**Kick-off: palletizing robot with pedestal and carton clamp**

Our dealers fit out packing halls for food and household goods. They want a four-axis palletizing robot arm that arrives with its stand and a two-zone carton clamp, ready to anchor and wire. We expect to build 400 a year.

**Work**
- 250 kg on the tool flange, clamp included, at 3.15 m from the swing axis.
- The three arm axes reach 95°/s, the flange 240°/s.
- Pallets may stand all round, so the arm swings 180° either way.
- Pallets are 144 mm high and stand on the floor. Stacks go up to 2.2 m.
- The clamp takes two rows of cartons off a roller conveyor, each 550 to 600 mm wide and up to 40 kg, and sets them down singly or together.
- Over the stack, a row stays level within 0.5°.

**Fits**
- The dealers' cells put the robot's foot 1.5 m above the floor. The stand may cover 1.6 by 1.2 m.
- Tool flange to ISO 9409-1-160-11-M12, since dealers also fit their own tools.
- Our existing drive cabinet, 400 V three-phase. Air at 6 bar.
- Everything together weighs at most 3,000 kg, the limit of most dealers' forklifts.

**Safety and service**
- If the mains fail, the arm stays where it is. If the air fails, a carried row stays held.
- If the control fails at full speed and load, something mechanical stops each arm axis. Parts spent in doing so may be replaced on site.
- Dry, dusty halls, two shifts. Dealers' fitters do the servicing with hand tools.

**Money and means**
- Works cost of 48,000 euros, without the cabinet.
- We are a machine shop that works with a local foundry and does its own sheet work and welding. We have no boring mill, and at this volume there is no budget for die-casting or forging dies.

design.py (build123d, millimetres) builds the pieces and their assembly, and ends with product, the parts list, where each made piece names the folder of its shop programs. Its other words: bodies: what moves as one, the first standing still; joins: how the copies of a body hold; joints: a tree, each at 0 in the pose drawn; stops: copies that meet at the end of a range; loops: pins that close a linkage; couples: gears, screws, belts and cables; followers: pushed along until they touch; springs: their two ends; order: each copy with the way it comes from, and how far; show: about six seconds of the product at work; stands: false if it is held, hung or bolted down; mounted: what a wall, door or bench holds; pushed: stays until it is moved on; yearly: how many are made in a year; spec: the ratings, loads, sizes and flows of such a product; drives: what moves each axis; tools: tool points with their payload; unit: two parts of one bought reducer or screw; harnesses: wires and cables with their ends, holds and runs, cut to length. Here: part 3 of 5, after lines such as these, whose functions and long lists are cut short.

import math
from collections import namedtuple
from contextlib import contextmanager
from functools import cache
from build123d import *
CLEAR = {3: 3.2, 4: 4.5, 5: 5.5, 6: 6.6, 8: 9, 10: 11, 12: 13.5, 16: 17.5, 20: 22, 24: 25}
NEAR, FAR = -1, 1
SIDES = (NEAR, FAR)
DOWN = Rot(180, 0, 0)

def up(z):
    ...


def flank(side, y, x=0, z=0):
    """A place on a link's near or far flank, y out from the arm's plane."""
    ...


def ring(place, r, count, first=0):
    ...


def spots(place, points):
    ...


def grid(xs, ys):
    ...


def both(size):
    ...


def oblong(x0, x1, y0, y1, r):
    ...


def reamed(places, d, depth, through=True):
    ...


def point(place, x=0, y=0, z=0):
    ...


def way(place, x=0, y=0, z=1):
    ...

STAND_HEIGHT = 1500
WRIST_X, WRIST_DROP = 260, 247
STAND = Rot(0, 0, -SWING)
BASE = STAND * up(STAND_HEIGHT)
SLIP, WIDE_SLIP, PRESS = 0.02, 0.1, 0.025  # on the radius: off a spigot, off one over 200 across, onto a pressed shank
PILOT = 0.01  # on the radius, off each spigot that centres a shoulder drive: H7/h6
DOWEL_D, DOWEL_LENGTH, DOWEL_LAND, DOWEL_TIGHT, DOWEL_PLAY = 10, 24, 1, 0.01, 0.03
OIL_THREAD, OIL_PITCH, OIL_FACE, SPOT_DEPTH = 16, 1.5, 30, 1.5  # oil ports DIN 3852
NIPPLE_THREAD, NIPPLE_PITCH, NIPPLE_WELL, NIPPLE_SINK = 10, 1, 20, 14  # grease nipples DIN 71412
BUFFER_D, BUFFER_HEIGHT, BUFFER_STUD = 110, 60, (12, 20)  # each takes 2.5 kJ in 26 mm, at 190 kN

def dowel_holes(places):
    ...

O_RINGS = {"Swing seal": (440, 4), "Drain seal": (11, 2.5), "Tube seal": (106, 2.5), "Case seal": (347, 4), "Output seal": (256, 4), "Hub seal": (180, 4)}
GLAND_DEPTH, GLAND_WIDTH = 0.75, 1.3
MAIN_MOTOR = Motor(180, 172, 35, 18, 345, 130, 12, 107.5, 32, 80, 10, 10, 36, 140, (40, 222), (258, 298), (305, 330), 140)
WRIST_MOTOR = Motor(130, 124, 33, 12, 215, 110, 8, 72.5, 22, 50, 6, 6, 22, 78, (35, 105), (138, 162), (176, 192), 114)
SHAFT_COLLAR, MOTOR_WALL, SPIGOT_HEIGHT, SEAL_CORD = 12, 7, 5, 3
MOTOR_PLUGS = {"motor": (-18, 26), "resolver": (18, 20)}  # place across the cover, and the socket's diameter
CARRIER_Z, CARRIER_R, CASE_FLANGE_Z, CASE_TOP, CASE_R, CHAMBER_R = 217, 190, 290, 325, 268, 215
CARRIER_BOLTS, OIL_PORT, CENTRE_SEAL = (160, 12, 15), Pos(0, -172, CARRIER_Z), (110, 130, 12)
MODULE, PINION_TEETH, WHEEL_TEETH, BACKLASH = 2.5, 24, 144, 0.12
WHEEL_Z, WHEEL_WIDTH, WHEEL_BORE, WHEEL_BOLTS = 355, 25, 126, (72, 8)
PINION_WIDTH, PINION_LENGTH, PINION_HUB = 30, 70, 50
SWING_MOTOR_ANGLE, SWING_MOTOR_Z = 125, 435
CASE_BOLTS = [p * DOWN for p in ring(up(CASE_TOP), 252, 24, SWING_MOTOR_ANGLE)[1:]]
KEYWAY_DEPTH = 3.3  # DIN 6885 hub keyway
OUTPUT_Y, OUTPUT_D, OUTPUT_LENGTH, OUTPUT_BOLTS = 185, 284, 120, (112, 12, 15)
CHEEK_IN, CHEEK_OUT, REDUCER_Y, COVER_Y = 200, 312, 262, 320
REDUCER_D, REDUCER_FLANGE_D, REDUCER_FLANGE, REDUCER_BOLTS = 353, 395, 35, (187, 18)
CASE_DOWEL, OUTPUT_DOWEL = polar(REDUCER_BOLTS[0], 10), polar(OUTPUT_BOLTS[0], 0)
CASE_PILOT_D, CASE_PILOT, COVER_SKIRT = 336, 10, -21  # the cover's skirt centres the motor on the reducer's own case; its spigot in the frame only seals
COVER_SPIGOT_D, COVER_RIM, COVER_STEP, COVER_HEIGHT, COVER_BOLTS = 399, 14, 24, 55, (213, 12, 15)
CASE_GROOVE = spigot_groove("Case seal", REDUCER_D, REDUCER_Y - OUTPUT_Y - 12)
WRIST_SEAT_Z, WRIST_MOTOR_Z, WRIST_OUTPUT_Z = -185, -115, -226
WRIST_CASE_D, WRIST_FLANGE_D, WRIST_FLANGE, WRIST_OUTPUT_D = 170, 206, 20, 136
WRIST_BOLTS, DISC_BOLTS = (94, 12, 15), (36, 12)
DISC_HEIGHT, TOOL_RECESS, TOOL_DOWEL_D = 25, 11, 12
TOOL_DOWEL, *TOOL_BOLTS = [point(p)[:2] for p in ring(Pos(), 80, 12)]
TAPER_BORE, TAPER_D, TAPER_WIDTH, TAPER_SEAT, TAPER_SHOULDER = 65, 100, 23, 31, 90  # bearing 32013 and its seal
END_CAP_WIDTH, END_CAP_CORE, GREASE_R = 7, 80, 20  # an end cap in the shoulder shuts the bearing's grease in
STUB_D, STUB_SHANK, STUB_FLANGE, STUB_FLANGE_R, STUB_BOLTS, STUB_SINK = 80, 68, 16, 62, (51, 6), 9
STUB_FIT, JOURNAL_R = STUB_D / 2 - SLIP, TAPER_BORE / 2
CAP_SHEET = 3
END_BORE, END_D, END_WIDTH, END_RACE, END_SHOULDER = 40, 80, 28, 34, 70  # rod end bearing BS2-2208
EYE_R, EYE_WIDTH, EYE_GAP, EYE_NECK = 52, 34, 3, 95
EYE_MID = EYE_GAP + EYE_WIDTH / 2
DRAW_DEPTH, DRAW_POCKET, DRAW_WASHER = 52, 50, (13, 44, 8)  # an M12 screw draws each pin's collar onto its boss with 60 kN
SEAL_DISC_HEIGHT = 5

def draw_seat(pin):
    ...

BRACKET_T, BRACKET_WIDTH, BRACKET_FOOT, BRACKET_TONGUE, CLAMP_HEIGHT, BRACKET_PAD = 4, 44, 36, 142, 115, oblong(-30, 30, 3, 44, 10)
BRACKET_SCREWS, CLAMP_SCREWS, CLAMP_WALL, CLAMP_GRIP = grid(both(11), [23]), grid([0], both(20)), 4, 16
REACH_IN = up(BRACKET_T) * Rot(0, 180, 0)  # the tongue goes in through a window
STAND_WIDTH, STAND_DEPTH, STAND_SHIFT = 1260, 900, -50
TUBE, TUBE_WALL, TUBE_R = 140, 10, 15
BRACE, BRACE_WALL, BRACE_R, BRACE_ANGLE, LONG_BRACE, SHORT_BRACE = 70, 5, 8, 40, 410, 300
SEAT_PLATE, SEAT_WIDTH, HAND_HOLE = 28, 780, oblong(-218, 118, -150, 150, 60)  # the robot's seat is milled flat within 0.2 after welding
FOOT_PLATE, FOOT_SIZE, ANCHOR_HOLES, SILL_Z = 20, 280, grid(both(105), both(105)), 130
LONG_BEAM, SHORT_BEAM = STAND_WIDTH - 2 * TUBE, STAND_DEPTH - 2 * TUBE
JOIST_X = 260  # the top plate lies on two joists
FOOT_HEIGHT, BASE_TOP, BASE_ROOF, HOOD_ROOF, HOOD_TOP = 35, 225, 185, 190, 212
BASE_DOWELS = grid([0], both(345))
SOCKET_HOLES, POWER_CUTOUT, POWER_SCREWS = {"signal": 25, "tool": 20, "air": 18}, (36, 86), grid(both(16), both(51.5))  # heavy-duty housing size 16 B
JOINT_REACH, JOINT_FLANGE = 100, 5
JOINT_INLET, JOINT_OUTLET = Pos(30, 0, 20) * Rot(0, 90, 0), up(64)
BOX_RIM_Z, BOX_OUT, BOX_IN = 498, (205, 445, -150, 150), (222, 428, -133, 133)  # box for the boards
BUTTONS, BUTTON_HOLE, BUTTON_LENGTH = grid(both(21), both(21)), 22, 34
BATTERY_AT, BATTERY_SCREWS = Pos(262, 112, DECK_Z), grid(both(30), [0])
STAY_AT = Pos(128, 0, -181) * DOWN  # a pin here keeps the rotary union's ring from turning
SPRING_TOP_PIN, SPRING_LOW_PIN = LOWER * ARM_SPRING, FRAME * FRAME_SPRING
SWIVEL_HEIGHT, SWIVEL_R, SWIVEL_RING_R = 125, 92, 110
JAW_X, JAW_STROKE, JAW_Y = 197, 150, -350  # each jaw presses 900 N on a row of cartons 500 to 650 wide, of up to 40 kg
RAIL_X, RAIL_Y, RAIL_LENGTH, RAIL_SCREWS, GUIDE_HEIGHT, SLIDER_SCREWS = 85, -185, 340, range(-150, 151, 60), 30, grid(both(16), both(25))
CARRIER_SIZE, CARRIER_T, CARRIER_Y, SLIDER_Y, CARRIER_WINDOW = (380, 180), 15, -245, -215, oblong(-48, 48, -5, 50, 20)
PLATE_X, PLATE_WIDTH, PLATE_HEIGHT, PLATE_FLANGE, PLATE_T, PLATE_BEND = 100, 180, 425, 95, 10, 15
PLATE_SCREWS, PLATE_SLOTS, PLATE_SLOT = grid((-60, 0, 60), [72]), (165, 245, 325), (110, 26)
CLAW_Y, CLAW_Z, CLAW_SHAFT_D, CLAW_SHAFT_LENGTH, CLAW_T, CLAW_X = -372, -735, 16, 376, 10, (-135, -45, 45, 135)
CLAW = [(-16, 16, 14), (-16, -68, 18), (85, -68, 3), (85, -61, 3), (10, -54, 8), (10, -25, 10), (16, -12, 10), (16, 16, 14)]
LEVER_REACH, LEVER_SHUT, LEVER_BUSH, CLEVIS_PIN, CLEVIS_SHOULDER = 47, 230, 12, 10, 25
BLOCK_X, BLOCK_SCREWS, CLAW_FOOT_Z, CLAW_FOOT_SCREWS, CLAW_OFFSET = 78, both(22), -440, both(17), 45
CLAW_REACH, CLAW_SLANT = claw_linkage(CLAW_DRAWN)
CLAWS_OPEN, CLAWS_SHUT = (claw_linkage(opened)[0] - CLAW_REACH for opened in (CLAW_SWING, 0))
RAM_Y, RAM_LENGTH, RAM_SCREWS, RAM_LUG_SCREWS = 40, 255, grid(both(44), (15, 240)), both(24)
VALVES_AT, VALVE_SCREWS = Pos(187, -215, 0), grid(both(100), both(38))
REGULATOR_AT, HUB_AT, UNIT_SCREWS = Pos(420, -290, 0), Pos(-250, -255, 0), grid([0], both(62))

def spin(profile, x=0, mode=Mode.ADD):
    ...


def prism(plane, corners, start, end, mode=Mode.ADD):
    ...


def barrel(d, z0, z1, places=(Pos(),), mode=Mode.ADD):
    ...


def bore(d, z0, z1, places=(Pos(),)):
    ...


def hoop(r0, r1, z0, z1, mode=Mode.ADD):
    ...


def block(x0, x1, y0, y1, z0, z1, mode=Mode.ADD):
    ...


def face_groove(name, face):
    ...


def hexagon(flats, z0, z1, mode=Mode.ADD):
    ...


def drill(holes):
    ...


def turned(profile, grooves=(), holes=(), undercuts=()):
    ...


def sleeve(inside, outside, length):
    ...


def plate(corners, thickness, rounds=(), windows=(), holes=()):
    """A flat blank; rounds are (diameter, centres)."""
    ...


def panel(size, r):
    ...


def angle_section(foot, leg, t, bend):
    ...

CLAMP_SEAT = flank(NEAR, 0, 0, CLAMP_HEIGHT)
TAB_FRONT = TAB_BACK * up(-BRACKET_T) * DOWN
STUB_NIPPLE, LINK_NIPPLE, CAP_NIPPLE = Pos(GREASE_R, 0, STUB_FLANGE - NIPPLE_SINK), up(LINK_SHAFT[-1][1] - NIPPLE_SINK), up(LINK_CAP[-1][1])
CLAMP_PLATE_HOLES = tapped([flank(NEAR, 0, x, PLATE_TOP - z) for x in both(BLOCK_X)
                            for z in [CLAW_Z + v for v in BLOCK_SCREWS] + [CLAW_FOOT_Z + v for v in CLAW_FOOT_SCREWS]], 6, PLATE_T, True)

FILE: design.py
def make_clamp_plate():
    with BuildPart() as piece:
        prism(Plane.YZ, angle_section(PLATE_FLANGE, PLATE_HEIGHT, PLATE_T, PLATE_BEND), *both(PLATE_WIDTH / 2))
        with BuildSketch(Plane.XZ):
            with Locations(*grid([0], PLATE_SLOTS)):
                SlotOverall(*PLATE_SLOT)
        extrude(amount=-PLATE_T, mode=Mode.SUBTRACT)
        bore(CLEAR[10], 0, PLATE_T, spots(Pos(), PLATE_SCREWS))
        drill(CLAMP_PLATE_HOLES)
    return piece.part


def make_claw():
    return plate(CLAW, CLAW_T, [(CLAW_SHAFT_D + 0.3, [(0, 0)])])


LEVER_HOLES = reamed([Pos(LEVER_REACH, 0, CLAW_T)], LEVER_BUSH, CLAW_T)


def make_claw_lever():
    corners = [(-16, -16, 14), (LEVER_REACH + 12, -12, 11), (LEVER_REACH + 12, 12, 11), (-16, 16, 14)]
    return plate(corners, CLAW_T, [(CLAW_SHAFT_D + 0.3, [(0, 0)])], holes=LEVER_HOLES)


def make_claw_shaft():
    with BuildPart() as piece:
        Cylinder(CLAW_SHAFT_D / 2, CLAW_SHAFT_LENGTH)
    return piece.part


# ================================================================ bought units: motors
def octagon(size, corner, r):
    a, b = size / 2, size / 2 - corner
    return [(x, y, r) for x, y in ((a, -b), (a, b), (b, a), (-b, a), (-a, b), (-a, -b), (-b, -a), (b, -a))]


def motor_bore(m):
    return m.body - 2 * MOTOR_WALL


def motor_bearings(m):
    """Bore, outside, width, and where the two stand."""
    return m.shaft + 8, 2 * m.shaft + 4, m.plate - 3, (0, m.brake[0] - m.plate + 3)


def motor_socket(m, plug):
    return flank(NEAR, m.body / 2 + 16, MOTOR_PLUGS[plug][0], m.length - 28)


def make_motor_case(m):
    _, outside, _, (_, rear) = motor_bearings(m)
    with BuildPart() as piece:
        prism(Plane.XY, panel((m.flange, m.flange), 12), 0, m.plate)
        prism(Plane.XY, octagon(m.body, m.corner, 8), m.plate, m.brake[1])
        bore(2.5 * m.bolt, m.plate, m.brake[1], ring(Pos(), m.bolt_r, 4, 45))
        barrel(m.spigot - 2 * PILOT, -SPIGOT_HEIGHT, 0)
        bore(motor_bore(m), m.plate, rear)
        bore(motor_bore(m), *m.brake)
        bore(outside, 0, m.brake[0])
        bore(m.shaft + 9, -SPIGOT_HEIGHT, 0)
        hoop(m.seal / 2, m.seal / 2 + 4, 0, 2.4, Mode.SUBTRACT)
        bore(CLEAR[m.bolt], 0, m.plate, ring(Pos(), m.bolt_r, 4, 45))
    return piece.part


def make_motor_stator(m):
    r, (z0, z1) = motor_bore(m) / 2, m.stack
    return turned([(0.6 * r, z0), (0.66 * r, z0), (0.66 * r, z0 - 18, 5), (0.92 * r, z0 - 18, 5), (0.92 * r, z0), (r, z0), (r, z1), (0.92 * r, z1), (0.92 * r, z1 + 18, 5),
                   (0.66 * r, z1 + 18, 5), (0.66 * r, z1), (0.6 * r, z1)])


def make_motor_rotor(m):
    with BuildPart() as piece:
        barrel(m.shaft, -m.reach, 0)
        block(0, m.shaft / 2 + 3, *both(m.key / 2), 5 - m.reach, -SHAFT_COLLAR - 8)
        barrel(m.shaft + 7.9, -SHAFT_COLLAR, m.brake[1])
        barrel(0.6 * motor_bore(m) - 2, *m.stack)
        barrel(0.7 * motor_bore(m), m.brake[0] + 6, m.brake[0] + 11)
        barrel(16, m.brake[1], m.resolver[1])
        barrel(30, m.resolver[0] + 2, m.resolver[1] - 2)
        bore(m.end_screw, -m.reach, 26 - m.reach)
    return piece.part


def make_motor_bearing(m):
    return sleeve(*motor_bearings(m)[:3])


def make_motor_brake(m):
    with BuildPart() as piece:
        barrel(0.9 * motor_bore(m), *m.brake)
        bore(m.shaft + 12, *m.brake)
        bore(0.7 * motor_bore(m) + 2, m.brake[0] + 5.7, m.brake[0] + 11.3)
    return piece.part


def make_motor_resolver(m):
    with BuildPart() as piece:
        barrel(70, m.brake[1], m.resolver[0])
        barrel(55, *m.resolver)
        bore(31, m.brake[1], m.resolver[1])
    return piece.part


def make_motor_cover(m):
    with BuildPart() as piece:
        prism(Plane.XY, octagon(m.body + 2, m.corner + 1, 12), m.brake[1], m.length)
        fillet(piece.faces().sort_by(Axis.Z)[-1].edges(), 8)
        bore(motor_bore(m), m.brake[1], m.length - MOTOR_WALL)
        bore(2.5 * m.bolt - 2, m.brake[1], m.length, ring(Pos(), m.bolt_r, 4, 45))
        for plug, (_, d) in MOTOR_PLUGS.items():
            barrel(d, -18, 0, [motor_socket(m, plug)])
        notches = spots(up(m.brake[1] + 8), grid(both(m.body / 2 - 6), both(m.body / 2 - m.corner)))
        bore(16, 0, 16, notches)
        barrel(8.5, 0, 5, notches)
        barrel(9, 0, 3, ring(up(m.length), m.body / 2 - 12, 4, 45))
    return piece.part


# ================================================================ bought units: cycloidal reducers
def make_input_gear(m):
    with BuildPart() as piece:
        barrel(m.shaft + 16, -m.reach - 6, -SHAFT_COLLAR)
        barrel(m.stem, -m.stem_end, -m.reach)
        bore(m.shaft, -m.reach, 0)
        block(0, m.shaft / 2 + KEYWAY_DEPTH, *both(m.key / 2), -m.reach, 0, Mode.SUBTRACT)
        bore(CLEAR[m.end_screw], -m.stem_end, 0)
    return piece.part


def input_room(m, seat):
    bore(m.shaft + 19, seat - m.reach - 8, seat)
    bore(m.stem + 3, seat - m.stem_end - m.end_screw - 3, seat)


def make_main_bearing(r, size):
    """An angular-contact ring that lies in a reducer's case, round its output."""
    return turned([(r - size + 0.3, 0), (r + size, 0), (r + size, 2 * size), (r - size + 0.3, 2 * size)])


def bearing_rooms(r, size, heights, play=0):
    for z in heights:
        hoop(r - size, r + size, z - play, z + 2 * size + play, Mode.SUBTRACT)


SWING_BEARINGS, SHOULDER_BEARINGS, WRIST_BEARINGS = (CARRIER_R, 11, (240, 292)), (OUTPUT_D / 2, 9, (22, 86)), (WRIST_OUTPUT_D / 2, 5, (-201, -175))


def make_swing_carrier():
    with BuildPart() as piece:
        spin([(60, CARRIER_Z), (CARRIER_R - WIDE_SLIP, CARRIER_Z), (CARRIER_R - WIDE_SLIP, CASE_TOP - 3), (82, CASE_TOP - 3), (82, CASE_FLANGE_Z), (60, CASE_FLANGE_Z)])
        bearing_rooms(*SWING_BEARINGS, 0.3)
        hoop(81, 90.05, CASE_FLANGE_Z + 6, CASE_FLANGE_Z + 22, Mode.SUBTRACT)
        bore(16, 0, 36, ring(up(CARRIER_Z), *CARRIER_BOLTS))
        bore(CENTRE_SEAL[1], CARRIER_Z, CARRIER_Z + CENTRE_SEAL[2])
        bore(8, 0, CASE_TOP - CARRIER_Z, [OIL_PORT])
        face_groove("Drain seal", OIL_PORT * DOWN)
    return piece.part


def make_swing_case():
    inner, spigot = CARRIER_R + 0.5, CHAMBER_R - WIDE_SLIP
    with BuildPart() as piece:
        spin([(inner, BASE_TOP + 5), (234, BASE_TOP + 5), (234, CASE_FLANGE_Z), (CASE_R, CASE_FLANGE_Z), (CASE_R, CASE_TOP), (spigot, CASE_TOP), (spigot, CASE_TOP + 8), (inner, CASE_TOP + 8)])
        bearing_rooms(*SWING_BEARINGS)
        bore(CLEAR[12], 0, CASE_TOP - CASE_FLANGE_Z, CASE_BOLTS)
        face_groove("Swing seal", up(CASE_TOP))
    return piece.part


def make_swing_centre_gear():
    pilot = WHEEL_BORE / 2 - SLIP
    with BuildPart() as piece:
        spin([(57, CASE_FLANGE_Z + 1), (81, CASE_FLANGE_Z + 1), (81, WHEEL_Z), (pilot, WHEEL_Z), (pilot, WHEEL_Z + 10), (57, WHEEL_Z + 10)])
        hoop(80, 90, CASE_FLANGE_Z + 6.05, CASE_FLANGE_Z + 21.95)
        bore(8, -20, 0, ring(up(WHEEL_Z), *WHEEL_BOLTS))
    return piece.part


def make_shoulder_output():
    with BuildPart() as piece:
        barrel(OUTPUT_D - 2 * PILOT, 0, OUTPUT_LENGTH)
        drill(dowel_holes([OUTPUT_DOWEL * DOWN]))
        input_room(MAIN_MOTOR, COVER_Y + COVER_HEIGHT - OUTPUT_Y)
        bearing_rooms(*SHOULDER_BEARINGS, 0.3)
        bore(CLEAR[16], 0, OUTPUT_LENGTH, ring(Pos(), *OUTPUT_BOLTS))
        bore(2 * STUB_FLANGE_R + 6, 0, 2)
        face_groove("Output seal", DOWN)
        face_groove("Hub seal", DOWN)
    return piece.part


def make_shoulder_case():
    seat = REDUCER_Y - OUTPUT_Y
    with BuildPart() as piece:
        barrel(REDUCER_D - 2 * PILOT, CHEEK_IN - OUTPUT_Y, seat)
        barrel(REDUCER_FLANGE_D, seat, seat + REDUCER_FLANGE)
        barrel(CASE_PILOT_D - 2 * PILOT, seat, seat + REDUCER_FLANGE + CASE_PILOT)
        bore(OUTPUT_D + 1, 0, seat + REDUCER_FLANGE + CASE_PILOT)
        drill(dowel_holes([up(seat) * CASE_DOWEL * DOWN]))
        bearing_rooms(*SHOULDER_BEARINGS)
        bore(CLEAR[12], 0, REDUCER_FLANGE, ring(up(seat), *REDUCER_BOLTS))
        hoop(CASE_GROOVE[0], REDUCER_D / 2, *CASE_GROOVE[1:], Mode.SUBTRACT)
    return piece.part


def make_wrist_output():
    with BuildPart() as piece:
        barrel(WRIST_OUTPUT_D - 2 * SLIP, WRIST_OUTPUT_Z, -160)
        input_room(WRIST_MOTOR, WRIST_MOTOR_Z)
        bearing_rooms(*WRIST_BEARINGS, 0.3)
        bore(10, 0, 20, ring(up(WRIST_OUTPUT_Z), *DISC_BOLTS))
    return piece.part


def make_wrist_case():
    with BuildPart() as piece:
        barrel(WRIST_FLANGE_D, WRIST_SEAT_Z - WRIST_FLANGE, WRIST_SEAT_Z)
        barrel(WRIST_CASE_D - 2 * SLIP, WRIST_SEAT_Z, WRIST_MOTOR_Z)
        bore(WRIST_OUTPUT_D + 1, WRIST_OUTPUT_Z, -150)
        bore(60, -150, WRIST_MOTOR_Z)
        bore(WRIST_MOTOR.spigot, WRIST_MOTOR_Z - 7, WRIST_MOTOR_Z)
        bearing_rooms(*WRIST_BEARINGS)
        bore(CLEAR[8], -WRIST_FLANGE, 0, ring(up(WRIST_SEAT_Z), *WRIST_BOLTS))
        bore(8, -20, 0, ring(up(WRIST_MOTOR_Z), WRIST_MOTOR.bolt_r, 4, 45))
    return piece.part


# ================================================================ standard parts
SCREW_HEADS = {4: (7, 3), 5: (8.5, 4), 6: (10, 5), 8: (13, 6), 10: (16, 8), 12: (18, 10), 16: (24, 14), 20: (30, 17)}  # ISO 4762: head, key
WASHERS = {10: (10.5, 20, 2), 12: (13, 24, 2.5), 16: (17, 30, 3)}  # ISO 7089, 300 HV


def make_screw(m, length):
    head, key = SCREW_HEADS[m]
    with BuildPart() as piece:
        spin([(0, -length), (m / 2 - 0.4, -length), (m / 2, 0.4 - length), (m / 2, 0), (head / 2, 0), (head / 2, 0.9 * m), (head / 2 - 0.1 * m, m), (0, m)])
        hexagon(key, 0.45 * m, m, Mode.SUBTRACT)
    return piece.part


def make_hex_bolt(m, length, flats, head):
    with BuildPart() as piece:
        barrel(m, -length, 0)
        hexagon(flats, 0, head)
    return piece.part


def make_nut(m, flats, height):
    with BuildPart() as piece:
        hexagon(flats, 0, height)
        bore(m, 0, height)
    return piece.part


def make_insert_nut(m, flats, height, overall):
    with BuildPart() as piece:
        hexagon(flats, 0, height)
        barrel(0.9 * flats, height, overall)
        bore(m, 0, overall)
    return piece.part


def make_lock_nut(thread, outside, height):
    with BuildPart() as piece:
        spin([(thread / 2, 0), (outside / 2 - 4, 0), (outside / 2, 2), (outside / 2, height), (thread / 2, height)])
        with PolarLocations(outside / 2, 4):
            Box(5, 6, 3 * height, mode=Mode.SUBTRACT)
    return piece.part


def make_dowel(d, length):
    edge = d / 10
    return turned([(0, 0), (d / 2 - edge, 0), (d / 2, edge), (d / 2, length - edge), (d / 2 - edge, length), (0, length)])


def make_diamond_pin(d, length, shank, land, tight=PRESS, play=SLIP):
    """Its shank is pressed in; its head is relieved toward the round dowel or pilot, so that only its two lands locate."""
    ridge = 0.35 * d
    with BuildPart() as piece:
        add(make_dowel(d + 2 * tight, length))
        hoop(d / 2 - play, d, shank, length, Mode.SUBTRACT)
        for side in SIDES:
            prism(Plane.XY, [(x, side * y) for x, y in ((-d, land - ridge), (0, ridge), (d, land - ridge), (d, d), (-d, d))], shank, length, Mode.SUBTRACT)
    return piece.part


def make_clocking_dowel(d, length):
    return make_diamond_pin(d, length, length / 2, DOWEL_LAND, DOWEL_TIGHT, DOWEL_PLAY)


def make_end_cap():
    r = TAPER_SHOULDER / 2 + 0.1
    return turned([(0, 0), (r - 0.8, 0), (r, 1), (r, END_CAP_WIDTH), (r - 2, END_CAP_WIDTH), (r - 2, 2), (0, 2)])


def make_grease_nipple():
    with BuildPart() as piece:
        spin([(0, -5.5), (NIPPLE_THREAD / 2, -5.5), (NIPPLE_THREAD / 2, 4), (2.3, 7), (3.25, 9.5, 1.5), (2, 12), (0, 12)])
        hexagon(11, 1, 4)
    return piece.part


def make_grease_plug():
    with BuildPart() as piece:
        barrel(NIPPLE_THREAD, -7, 0)
        barrel(14, 0, 3)
        hexagon(5, -2, 3, Mode.SUBTRACT)
    return piece.part


def make_o_ring(inside, cord):
    with BuildPart() as piece:
        Torus((inside + cord) / 2, cord / 2)
    return piece.part


def make_taper_cone():
    return turned([(JOURNAL_R, 0), (41.7, 0), (46.7, TAPER_WIDTH), (JOURNAL_R, TAPER_WIDTH)])


def make_taper_cup():
    return turned([(41.8, 0), (TAPER_D / 2, 0), (TAPER_D / 2, TAPER_WIDTH), (46.8, TAPER_WIDTH)])


def make_end_bearing_inner_ring():
    with BuildPart() as piece:
        hoop(END_BORE / 2, END_D / 2, 0, END_WIDTH)
        with Locations(up(END_WIDTH / 2)):
            Sphere(END_RACE, mode=Mode.INTERSECT)
    return piece.part


def make_end_bearing_outer_ring():
    with BuildPart() as piece:
        hoop(END_BORE / 2, END_D / 2, 0, END_WIDTH)
        with Locations(up(END_WIDTH / 2)):
            Sphere(END_RACE + 0.05, mode=Mode.SUBTRACT)
    return piece.part


def make_oil_plug():
    with BuildPart() as piece:
        barrel(OIL_THREAD, -12, 0)
        barrel(24, 0, 5)
        hexagon(8, -3, 5, Mode.SUBTRACT)
    return piece.part


def make_drain_coupling():
    with BuildPart() as piece:
        spin([(0, -12), (OIL_THREAD / 2, -12), (OIL_THREAD / 2, 0), (10, 0), (10, 16), (12, 16), (12, 38, 3), (0, 38)])
        hexagon(24, 0, 10)
    return piece.part


def make_buffer():
    m, depth = BUFFER_STUD
    return turned([(0, 4 - depth), (m / 2, 4 - depth), (m / 2, 0), (BUFFER_D / 2, 0), (BUFFER_D / 2 - 2, BUFFER_HEIGHT, 6), (0, BUFFER_HEIGHT)])


def make_spacer(height):
    with BuildPart() as piece:
        hexagon(7, 0, height)
        barrel(4, -8, 0)
        bore(4, height - 10, height)
    return piece.part


def make_cable_clamp(d):
    height = d + 2 * CLAMP_WALL
    with BuildPart() as piece:
        prism(Plane.XY, panel((24, 50), 4), 0, height)
        bore(d, -15, 15, [up(height / 2) * Rot(0, 90, 0)])
        bore(CLEAR[4], 0, height, spots(Pos(), CLAMP_SCREWS))
        bore(7.4, CLAMP_GRIP, height, spots(Pos(), CLAMP_SCREWS))
    return piece.part


def make_grommet(inside, hole):
    r, thick = hole / 2, BOX_IN[0] - BOX_OUT[0]
    return turned([(inside / 2, 3), (r + 3, 3), (r + 3, 0), (r + 1, 0), (r + 1, -thick), (r + 2, -thick), (r - 1, -thick - 3), (r - 3, -thick - 3), (inside / 2, -thick)])


def make_release_button():
    """The button lies sunk in its guard collar."""
    return turned([(0, -BUTTON_LENGTH), (9, -BUTTON_LENGTH), (9, -16), (BUTTON_HOLE / 2, -16), (BUTTON_HOLE / 2, 0), (15, 0), (15, 14, 1), (12, 14, 1), (12, 3), (10, 3), (10, 8, 2), (0, 8)])

def make_battery():
    with BuildPart() as piece:
        prism(Plane.XY, panel((72, 30), 4), 0, 2)
        prism(Plane.XY, panel((50, 30), 4), 2, 20)
        bore(CLEAR[4], 0, 2, spots(Pos(), BATTERY_SCREWS))
    return piece.part


def make_power_socket():
    with BuildPart() as piece:
        prism(Plane.XY, panel((45, 113), 4), 0, 5)
        prism(Plane.XY, panel((43, 93), 5), 5, 29)
        prism(Plane.XY, panel((35, 84), 3), 14, 29, Mode.SUBTRACT)
        prism(Plane.XY, panel((34, 84), 3), -16, 0)
        bore(CLEAR[4], 0, 5, spots(Pos(), POWER_SCREWS))
        barrel(2.5, 14, 25, spots(Pos(), grid((-10, -3.5, 3.5, 10), (-24, -8, 8, 24))))
    return piece.part


def make_round_socket(d):
    with BuildPart() as piece:
        hexagon(d + 6, 0, 5)
        barrel(d, -14, 24)
        bore(d - 6, 10, 24)
    return piece.part


SWIVEL_PORTS = {"air": Pos(SWIVEL_RING_R + 18, -14, -22), "tool": Pos(SWIVEL_RING_R + 18, 14, -22)}
ROTOR_PORTS = {"air": flank(NEAR, SWIVEL_R + 8, 14, -105), "tool": flank(NEAR, SWIVEL_R + 8, -14, -105)}


def make_swivel_rotor():
    with BuildPart() as piece:
        barrel(2 * SWIVEL_R, -SWIVEL_HEIGHT, 0)
        barrel(100 - 2 * SLIP, -SWIVEL_HEIGHT - 6, 6)
        bore(91, -1, 6)
        hoop(SWIVEL_R - 2, SWIVEL_R + 1, -85.05, -14.95, Mode.SUBTRACT)
        block(-30, 30, -SWIVEL_R - 8, 4 - SWIVEL_R, -120, -90)
        bore(CLEAR[12], -SWIVEL_HEIGHT, 0, spots(Pos(), TOOL_BOLTS))
        bore(TOOL_DOWEL_D, *both(TOOL_DOWEL_D + 2), [Pos(*TOOL_DOWEL, z) for z in (0, -SWIVEL_HEIGHT)])
    return piece.part


def make_swivel_ring():
    stay = STAY_AT.position.X - WRIST_X
    with BuildPart() as piece:
        barrel(2 * SWIVEL_RING_R, -85, -15)
        block(SWIVEL_R, SWIVEL_RING_R + 30, -28, 28, -70, -22)
        block(stay - 18, -SWIVEL_R, -24, 24, -42, -27)
        block(stay - 18, stay + 13, -12.2, 12.2, -42, -27, Mode.SUBTRACT)
        bore(2 * SWIVEL_R - 3.9, -90, 0)
    return piece.part


def make_air_joint_body():
    with BuildPart() as piece:
        prism(Plane.XY, panel((30, 52), 5), 0, JOINT_FLANGE)
        barrel(28, JOINT_FLANGE, 44)
        barrel(18, -20, 0, [JOINT_INLET])
        bore(18.1, 32, 44)
        bore(22.1, 31.95, 40.05)
        bore(CLEAR[4], 0, JOINT_FLANGE, spots(Pos(), CLAMP_SCREWS))
    return piece.part


def make_air_joint_rotor():
    with BuildPart() as piece:
        barrel(22, 32, 40)
        barrel(18, 40, JOINT_OUTLET.position.Z)
    return piece.part


def make_rail():
    with BuildPart() as piece:
        prism(Plane.XZ, [(-10, 0), (10, 0), (10, 6), (7, 9), (10, 12), (10, 17.5), (-10, 17.5), (-10, 12), (-7, 9), (-10, 6)], *both(RAIL_LENGTH / 2))
        bore(6, 0, 18, spots(Pos(), grid([0], RAIL_SCREWS)))
        bore(9.5, 9, 18, spots(Pos(), grid([0], RAIL_SCREWS)))
    return piece.part


def make_slider():
    with BuildPart() as piece:
        block(-22, 22, -46, 46, 5, GUIDE_HEIGHT)
        prism(Plane.XZ, [(-10.05, 0), (10.05, 0), (10.05, 6), (7.05, 9), (10.05, 12), (10.05, 17.55), (-10.05, 17.55), (-10.05, 12), (-7.05, 9), (-10.05, 6)], -50, 50, Mode.SUBTRACT)
        bore(5, -8, 0, spots(up(GUIDE_HEIGHT), SLIDER_SCREWS))
    return piece.part


RAM_AXIS = flank(FAR, 0, 0, GUIDE_HEIGHT + CARRIER_T / 2)
RAM_TIP = CARRIER_Y + CARRIER_SIZE[1] / 2 - RAM_Y
RAM_SENSORS = [Pos(x, -14, 0) for x in both(30)]  # sensor rails along the barrel; the outer one is used


def make_clamp_cylinder():
    with BuildPart() as piece:
        prism(Plane(RAM_AXIS), panel((60, 60), 10), 0, RAM_LENGTH)
        for y in (0, RAM_LENGTH - 30):
            prism(Plane(RAM_AXIS), panel((66, 66), 5), y, y + 30)
            block(-54, 54, y, y + 30, 0, 9)
        for strip in RAM_SENSORS:
            prism(Plane(RAM_AXIS * strip), panel((5, 7), 1), 30, RAM_LENGTH - 30)
        bore(50, 35, 65 + JAW_STROKE, [RAM_AXIS])
        bore(20.1, 0, 35, [RAM_AXIS])
        bore(CLEAR[8], 0, 9, spots(Pos(), RAM_SCREWS))
    return piece.part


def make_clamp_piston():
    with BuildPart() as piece:
        barrel(20, RAM_TIP + 5, 40, [RAM_AXIS])
        barrel(49.9, 35, 65, [RAM_AXIS])
        prism(Plane(RAM_AXIS), panel((66, 24), 5), RAM_TIP, RAM_TIP + 10)
        bore(CLEAR[6], RAM_TIP, RAM_TIP + 10, spots(RAM_AXIS, grid(RAM_LUG_SCREWS, [0])))
    return piece.part


ALONG_X = Plane.YZ.location
CLAW_FEET = [flank(NEAR, -CLAW_OFFSET, x, z) for x in both(PLATE_X - BLOCK_X) for z in CLAW_FOOT_SCREWS]
CLAW_PORTS = {"cap": Pos(-26, 0, -30), "head": Pos(26, 0, -150)}
CLAW_SENSOR = Pos(0, -21, -50)  # lies along the barrel and reports both ends of the stroke
CLAW_BORE, CLAW_BORE_TOP, CLAW_PISTON = 32, -48, 20


def make_cylinder_foot():
    with BuildPart() as piece:
        block(-30, 30, CLAW_OFFSET - 7, CLAW_OFFSET, -25, 25)
        for side in SIDES:
            prism(Plane.YZ, [(-12, -12, 11), (CLAW_OFFSET, -20), (CLAW_OFFSET, 20), (-12, 12, 11)], side * 8.2, side * 13)
        barrel(10, -15, 15, [ALONG_X])
        bore(CLEAR[6], 0, 7, CLAW_FEET)
    return piece.part


def make_claw_cylinder():
    with BuildPart() as piece:
        spin([(0, -180), (11, -180), (11, -170), (18, -170), (18, -148), (17, -148), (17, CLAW_BORE_TOP), (18, CLAW_BORE_TOP), (18, -24, 3), (0, -24)])
        prism(Plane.YZ, [(-12, -24), (12, -24), (12, 12, 11), (-12, 12, 11)], -8, 8)
        for x, _, z in (port.position for port in CLAW_PORTS.values()):
            block(x - 10, x + 10, -6, 6, z - 16, z)
        prism(Plane(CLAW_SENSOR), panel((8, 10), 2), -94, 0)
        for z in (-66, -136):
            hoop(16.5, 17.6, z, z + 8)
        bore(CLAW_BORE, CLAW_BORE_TOP - CLAW_PISTON - CLAWS_SHUT + CLAWS_OPEN, CLAW_BORE_TOP)
        bore(12.1, -180, CLAW_BORE_TOP)
        bore(10.1, -8, 8, [ALONG_X])
    return piece.part


def make_claw_piston():
    top, pin = CLAW_BORE_TOP + CLAWS_OPEN, -CLAW_REACH
    with BuildPart() as piece:
        barrel(CLAW_BORE - 0.1, top - CLAW_PISTON, top)
        barrel(12, pin + 50, top)
        block(-11, 11, -10, 10, pin - 11, pin + 56)
        block(-5.3, 5.3, -10, 10, pin - 11, pin + 40, Mode.SUBTRACT)
        bore(CLEVIS_PIN, -11, 11, [up(pin) * ALONG_X])
    return piece.part


def make_clevis_pin():
    with BuildPart() as piece:
        barrel(16, 0, 7)
        barrel(CLEVIS_PIN - 0.04, -CLEVIS_SHOULDER, 0)
        barrel(8, -CLEVIS_SHOULDER - 13, 0)
        hexagon(5, 3, 7, Mode.SUBTRACT)
    return piece.part


def make_pillow_block():
    axis = up(JAW_Y - CLAW_Y) * Rot(0, 90, 0)
    with BuildPart() as piece:
        block(-9, 9, -30, 30, 0, 7)
        block(-9, 9, -14, 14, 0, JAW_Y - CLAW_Y)
        barrel(28, -9, 13, [axis])
        bore(CLAW_SHAFT_D + 0.1, -9, 10.5, [axis])
        bore(CLEAR[6], 0, 7, spots(Pos(), grid([0], BLOCK_SCREWS)))
    return piece.part


VALVE_STATIONS = (-60, -25, 10, 45)
GAUGE_PORTS, GAUGE_THREAD = spots(up(105), grid(VALVE_STATIONS[1::2], [22])), (9.73, 0.907, 0, -8)  # G1/8, on the clamping side of each jaw's check valve
SWITCH_SOCKET = flank(FAR, 22, 0, 38)


def make_pressure_switch():
    with BuildPart() as piece:
        barrel(GAUGE_THREAD[0], GAUGE_THREAD[3], 0)
        hexagon(14, 0, 8)
        barrel(24, 8, 52)
        barrel(8, -12, 0, [SWITCH_SOCKET])
    return piece.part


def make_valve_terminal():
    with BuildPart() as piece:
        prism(Plane.XY, panel((220, 100), 5), 0, 7)
        block(-90, 90, -50, 50, 7, 50)
        for x in VALVE_STATIONS:
            block(x - 15, x + 15, -45, 45, 50, 105)
            block(x - 11, x + 11, -42, -10, 105, 135)
        bore(CLEAR[6], 0, 7, spots(Pos(), VALVE_SCREWS))
        bore(GAUGE_THREAD[0], -10, 0, GAUGE_PORTS)
    return piece.part


def make_regulator():
    with BuildPart() as piece:
        prism(Plane.XY, panel((60, 144), 5), 0, 7)
        prism(Plane.XY, panel((60, 60), 6), 7, 75)
        barrel(42, 75, 125)
        barrel(44, 0, 18, [flank(NEAR, 30, 0, 48)])
        bore(CLEAR[6], 0, 7, spots(Pos(), UNIT_SCREWS))
    return piece.part


def make_junction_box():
    with BuildPart() as piece:
        prism(Plane.XY, panel((60, 144), 5), 0, 7)
        prism(Plane.XY, oblong(-140, 40, -52, 52, 8), 0, 85)
        prism(Plane.XY, oblong(-142, 42, -54, 54, 9), 85, 110)
        corners = spots(up(110), grid((-131, 31), both(43)))
        bore(11, -5, 0, corners)
        barrel(8, -5, -2, corners)
        bore(CLEAR[6], 0, 7, spots(Pos(), UNIT_SCREWS))
    return piece.part


# ================================================================ where each copy goes, in the order of assembly
# Socket screws are class 12.9, and go in with thread-locking compound.
PLACES, BODIES, JOINS, ORDER = {}, {"stand": []}, [], []
BENCHES = [ORDER]
ABOVE, BELOW = [0, 0, 1], [0, 0, -1]


def enter(piece, body, places):
    """Names the next copies of a piece."""
    places = places if isinstance(places, list) else [places]
    known = PLACES.setdefault(piece, [])
    names = [f"{piece}-{len(known) + k + 1}" for k in range(len(places))]
    known += places
    BODIES.setdefault(body, []).extend(names)
    return names


def step(names, come, travel, **words):
    BENCHES[-1].append({"put": names, **({"from": come, "travel": travel} if BENCHES[-1] and "path" not in words else {}), **words})


def put(piece, body, places, come=None, travel=120, joined=(), by="press", **words):
    """One step: copies that come along their own z axis, or from the way given."""
    names = enter(piece, body, places)
    step(names, come or way(PLACES[piece][-1]), travel, **words)
    JOINS.extend([name, other, by] for name in names for other in joined)
    return names[-1]


def screws(m, length, body, places, clear=4):
    put(f"Screw M{m}x{length}", body, places, travel=length + clear)


@contextmanager
def aside(name, come, travel):
    """A group that is built on the bench and fitted as one."""
    BENCHES.append([])
    yield
    steps = BENCHES.pop()
    first = not BENCHES[-1]
    BENCHES[-1] += [{"group": name, "steps": steps}, {"put": ["@" + name], **({} if first else {"from": come, "travel": travel})}]


def copies(piece, shape):
    return [place * shape for place in PLACES[piece]]


def fit_taper_bearing(mouth, housing, body, shaft_body, sealed=True, cap_depth=0):
    if cap_depth:
        put("End cap", body, mouth * up(-TAPER_SEAT - cap_depth), travel=80, joined=[housing])
    cone, cup = enter("Taper cone", shaft_body, mouth * up(-TAPER_SEAT)) + enter("Taper cup", body, mouth * up(-TAPER_SEAT))
    step([cone, cup], way(mouth), 80)
    JOINS.append([cup, housing, "press"])
    if sealed:
        put("Shaft seal", body, mouth * up(-7), travel=40, joined=[housing])


def fit_face_seal(name, body, face):
    put(name, body, face * up(-GLAND_DEPTH * O_RINGS[name][1] / 2), travel=60)


def fit_pin(pin, body, casting):
    put("Pivot pin", body, pin, joined=[casting])
    put("Draw washer", body, draw_seat(pin), travel=140)
    screws(12, 40, body, [draw_seat(pin) * up(DRAW_WASHER[2])], 100)


def washed_screws(m, length, body, seats):
    put(f"Washer M{m}", body, seats, travel=20)
    screws(m, length, body, [p * up(WASHERS[m][2]) for p in seats])


def fit_stub_shaft(seat, body, piece="Stub shaft", capped=True, grease=("Grease nipple", STUB_NIPPLE)):
    put("Shim", body, seat, travel=40)
    put(piece, body, seat)
    screws(8, 25, body, ring(seat * up(STUB_FLANGE - STUB_SINK), *STUB_BOLTS))
    put(grease[0], body, seat * grease[1], travel=30)
    if capped:
        put("Shaft cap", body, seat * up(STUB_FLANGE), travel=30)
        screws(6, 12, body, [seat * up(STUB_FLANGE + CAP_SHEET)])


def fit_end_bearing(floor, eye, body, pin_body):
    inner, outer = enter("End bearing inner ring", pin_body, floor) + enter("End bearing outer ring", body, floor)
    step([inner, outer], way(floor), 70)
    JOINS.append([outer, eye, "press"])


def fit_eye(piece, pin, heading, body, pin_body, **words):
    """An eye on a pivot pin; its neck points along heading."""
    place = Plane(point(pin, z=EYE_MID), heading, way(pin)).location
    return place * up(EYE_WIDTH / 2 - END_WIDTH), put(piece, body, place, way(place, -1, 0, 0), 60, **words), body, pin_body


def lock_pivot(pin, body):
    put("Seal disc", body, pin * up(EYE_GAP + EYE_WIDTH), travel=40)
    put("Pin lock nut", body, pin * up(EYE_GAP + EYE_WIDTH + SEAL_DISC_HEIGHT), travel=40)


def fit_levelling_rod(body, tube, ends):
    (a, _), (b, _) = ends
    along = (b.position - a.position).normalized()
    with aside(body, way(a), 120):
        name = put(tube, body, Plane(point(a, z=EYE_MID), (0, 1, 0), along).location * up(EYE_NECK))
        eyes = [fit_eye("Rod eye", pin, along * sense, body, on, joined=[name], by="weld") for (pin, on), sense in zip(ends, (1, -1))]  # MAG, all round
        for eye in eyes:
            fit_end_bearing(*eye)
    for end in ends:
        lock_pivot(*end)


def fit_motor(axis, size, m, place, body, gear):
    rotor = f"rotor {axis}"
    with aside(f"motor {axis}", way(place), 420):
        parts = [name for part in ("case", "stator", "brake", "resolver", "cover") for name in enter(f"{size} motor {part}", body, place)]
        parts += enter(f"{size} motor bearing", body, [place * up(z) for z in motor_bearings(m)[3]])
        shaft = place * Rot(0, 0, SWING_MOTOR_ANGLE - 90 + 180 / PINION_TEETH if axis == 1 else 0)
        step(parts + enter(f"{size} motor rotor", rotor, shaft), None, 0)
        put(f"{size} motor seal", body, place * up(1.2), way(place, z=-1))
        if axis == 1:
            end = shaft * up(-SHAFT_COLLAR - PINION_LENGTH)
            put(gear, rotor, end, BELOW)
            put("Pinion washer", rotor, end * DOWN, travel=30)
            screws(m.end_screw, 25, rotor, [end * DOWN * up(4)])
        else:
            put(gear, rotor, shaft, way(place, z=-1))
            screws(m.end_screw, m.stem_end - m.reach + 2 * m.end_screw, rotor, [shaft * up(-m.stem_end) * DOWN])
    screws(m.bolt, 35 if m is MAIN_MOTOR else 25, body, ring(place * up(m.plate), m.bolt_r, 4, 45))
    MOTOR_SOCKETS.update({(plug, axis): (parts[4], place * motor_socket(m, plug)) for plug in MOTOR_PLUGS})


def screw_clamp(hold, piece, d, seat, body, length=25, travel=40):
    HOLDS[hold] = {"by": put(piece, body, seat, travel=travel), "at": point(seat, z=d / 2 + CLAMP_WALL), "along": way(seat, 1, 0, 0)}
    screws(4, length, body, spots(seat * up(CLAMP_GRIP), CLAMP_SCREWS), travel - length)


def fit_bracket(hold, clamp, d, seat, body, piece="Cable bracket", face=CLAMP_SEAT):
    """A bracket, whose clamp is screwed on once the harness lies there."""
    bracket = seat * REACH_IN if face is TAB_FRONT else seat
    put(piece, body, bracket, way(seat), 160)
    screws(6, 12, body, spots(seat * up(BRACKET_T), BRACKET_SCREWS))
    OPEN_CLAMPS[hold] = (clamp, d, bracket * face, body, CLAMP_GRIP + BRACKET_T, 160 if face is TAB_FRONT else 40)


MOTOR_SOCKETS, HOLDS, OPEN_CLAMPS = {}, {}, {}

# ---- pedestal, MAG welded
LEG_X, LEG_Y = (STAND_WIDTH - TUBE) / 2, (STAND_DEPTH - TUBE) / 2
BEAM_Z = STAND_HEIGHT - SEAT_PLATE - TUBE / 2
STAND_MIDDLE = STAND * Pos(STAND_SHIFT, 0, 0)
CORNERS = grid(SIDES, SIDES)
LEGS = {corner: f"Leg-{k + 1}" for k, corner in enumerate(CORNERS)}
enter("Leg", "stand", [STAND_MIDDLE * Pos(i * LEG_X, j * LEG_Y, FOOT_PLATE) * Rot(0, 0, 90 + 90 * j) * Rot(0, -90, 0) for i, j in CORNERS])


def weld_beam(piece, length, middle, onto, come):
    return put(piece, "stand", middle * Pos(-length / 2, 0, 0) * Rot(-90, 0, 0), come, 200, onto, "weld")


def weld_braces(piece, length, span, middle, beam, legs):
    rise = length * math.sin(math.radians(BRACE_ANGLE))
    for turn, leg in zip((0, 180), legs):
        place = middle * Rot(0, 0, turn) * Pos(-span / 2, 0, -TUBE / 2 - rise) * Rot(90, 0, 0) * Rot(0, 0, BRACE_ANGLE)
        put(piece, "stand", place, way(middle, 0, -1, 0), 200, [beam, leg], "weld")


def weld_side(j):
    middle = STAND_MIDDLE * Pos(0, j * LEG_Y, 0)
    step([LEGS[-1, j]], None, 0)
    beams = [weld_beam("Long beam", LONG_BEAM, middle * up(z), [LEGS[-1, j], LEGS[1, j]], way(STAND, 1, 0, 0)) for z in (BEAM_Z, SILL_Z)]
    step([LEGS[1, j]], way(STAND, 1, 0, 0), 200)
    weld_braces("Long brace", LONG_BRACE, LONG_BEAM, middle * up(BEAM_Z), beams[0], [LEGS[i, j] for i in SIDES])


weld_side(NEAR)
END_FRAMES = {i: STAND_MIDDLE * Pos(i * LEG_X, 0, 0) * Rot(0, 0, 90 * i) for i in SIDES}
END_BEAMS = {(i, z): weld_beam("Short beam", SHORT_BEAM, END_FRAMES[i] * up(z), [LEGS[i, j] for j in SIDES], way(STAND, 0, 1, 0)) for i in SIDES for z in (BEAM_Z, SILL_Z)}
with aside("far side", way(STAND, 0, 1, 0), 300):
    weld_side(FAR)
for i in SIDES:
    weld_braces("Short brace", SHORT_BRACE, SHORT_BEAM, END_FRAMES[i] * up(BEAM_Z), END_BEAMS[i, BEAM_Z], [LEGS[i, -i], LEGS[i, i]])
    weld_beam("Short beam", SHORT_BEAM, STAND_MIDDLE * Pos(i * JOIST_X, 0, BEAM_Z) * Rot(0, 0, 90), ["Long beam-1", "Long beam-3"], ABOVE)
for i, j in CORNERS:
    put("Foot plate", "stand", STAND_MIDDLE * Pos(i * LEG_X, j * LEG_Y, 0), BELOW, 60, [LEGS[i, j]], "weld")
put("Top plate", "stand", BASE * up(-SEAT_PLATE), joined=["Long beam-1", "Long beam-3", *(END_BEAMS[i, BEAM_Z] for i in SIDES)], by="weld")
for pin, place in zip(("Base dowel", "Diamond pin"), spots(BASE * up(2 - SEAT_PLATE), BASE_DOWELS)):
    put(pin, "stand", place, joined=["Top plate-1"])

BALANCER = Plane(point(SPRING_TOP_PIN, z=EYE_MID), (0, 1, 0), SPRING_TOP_PIN.position - SPRING_LOW_PIN.position).location
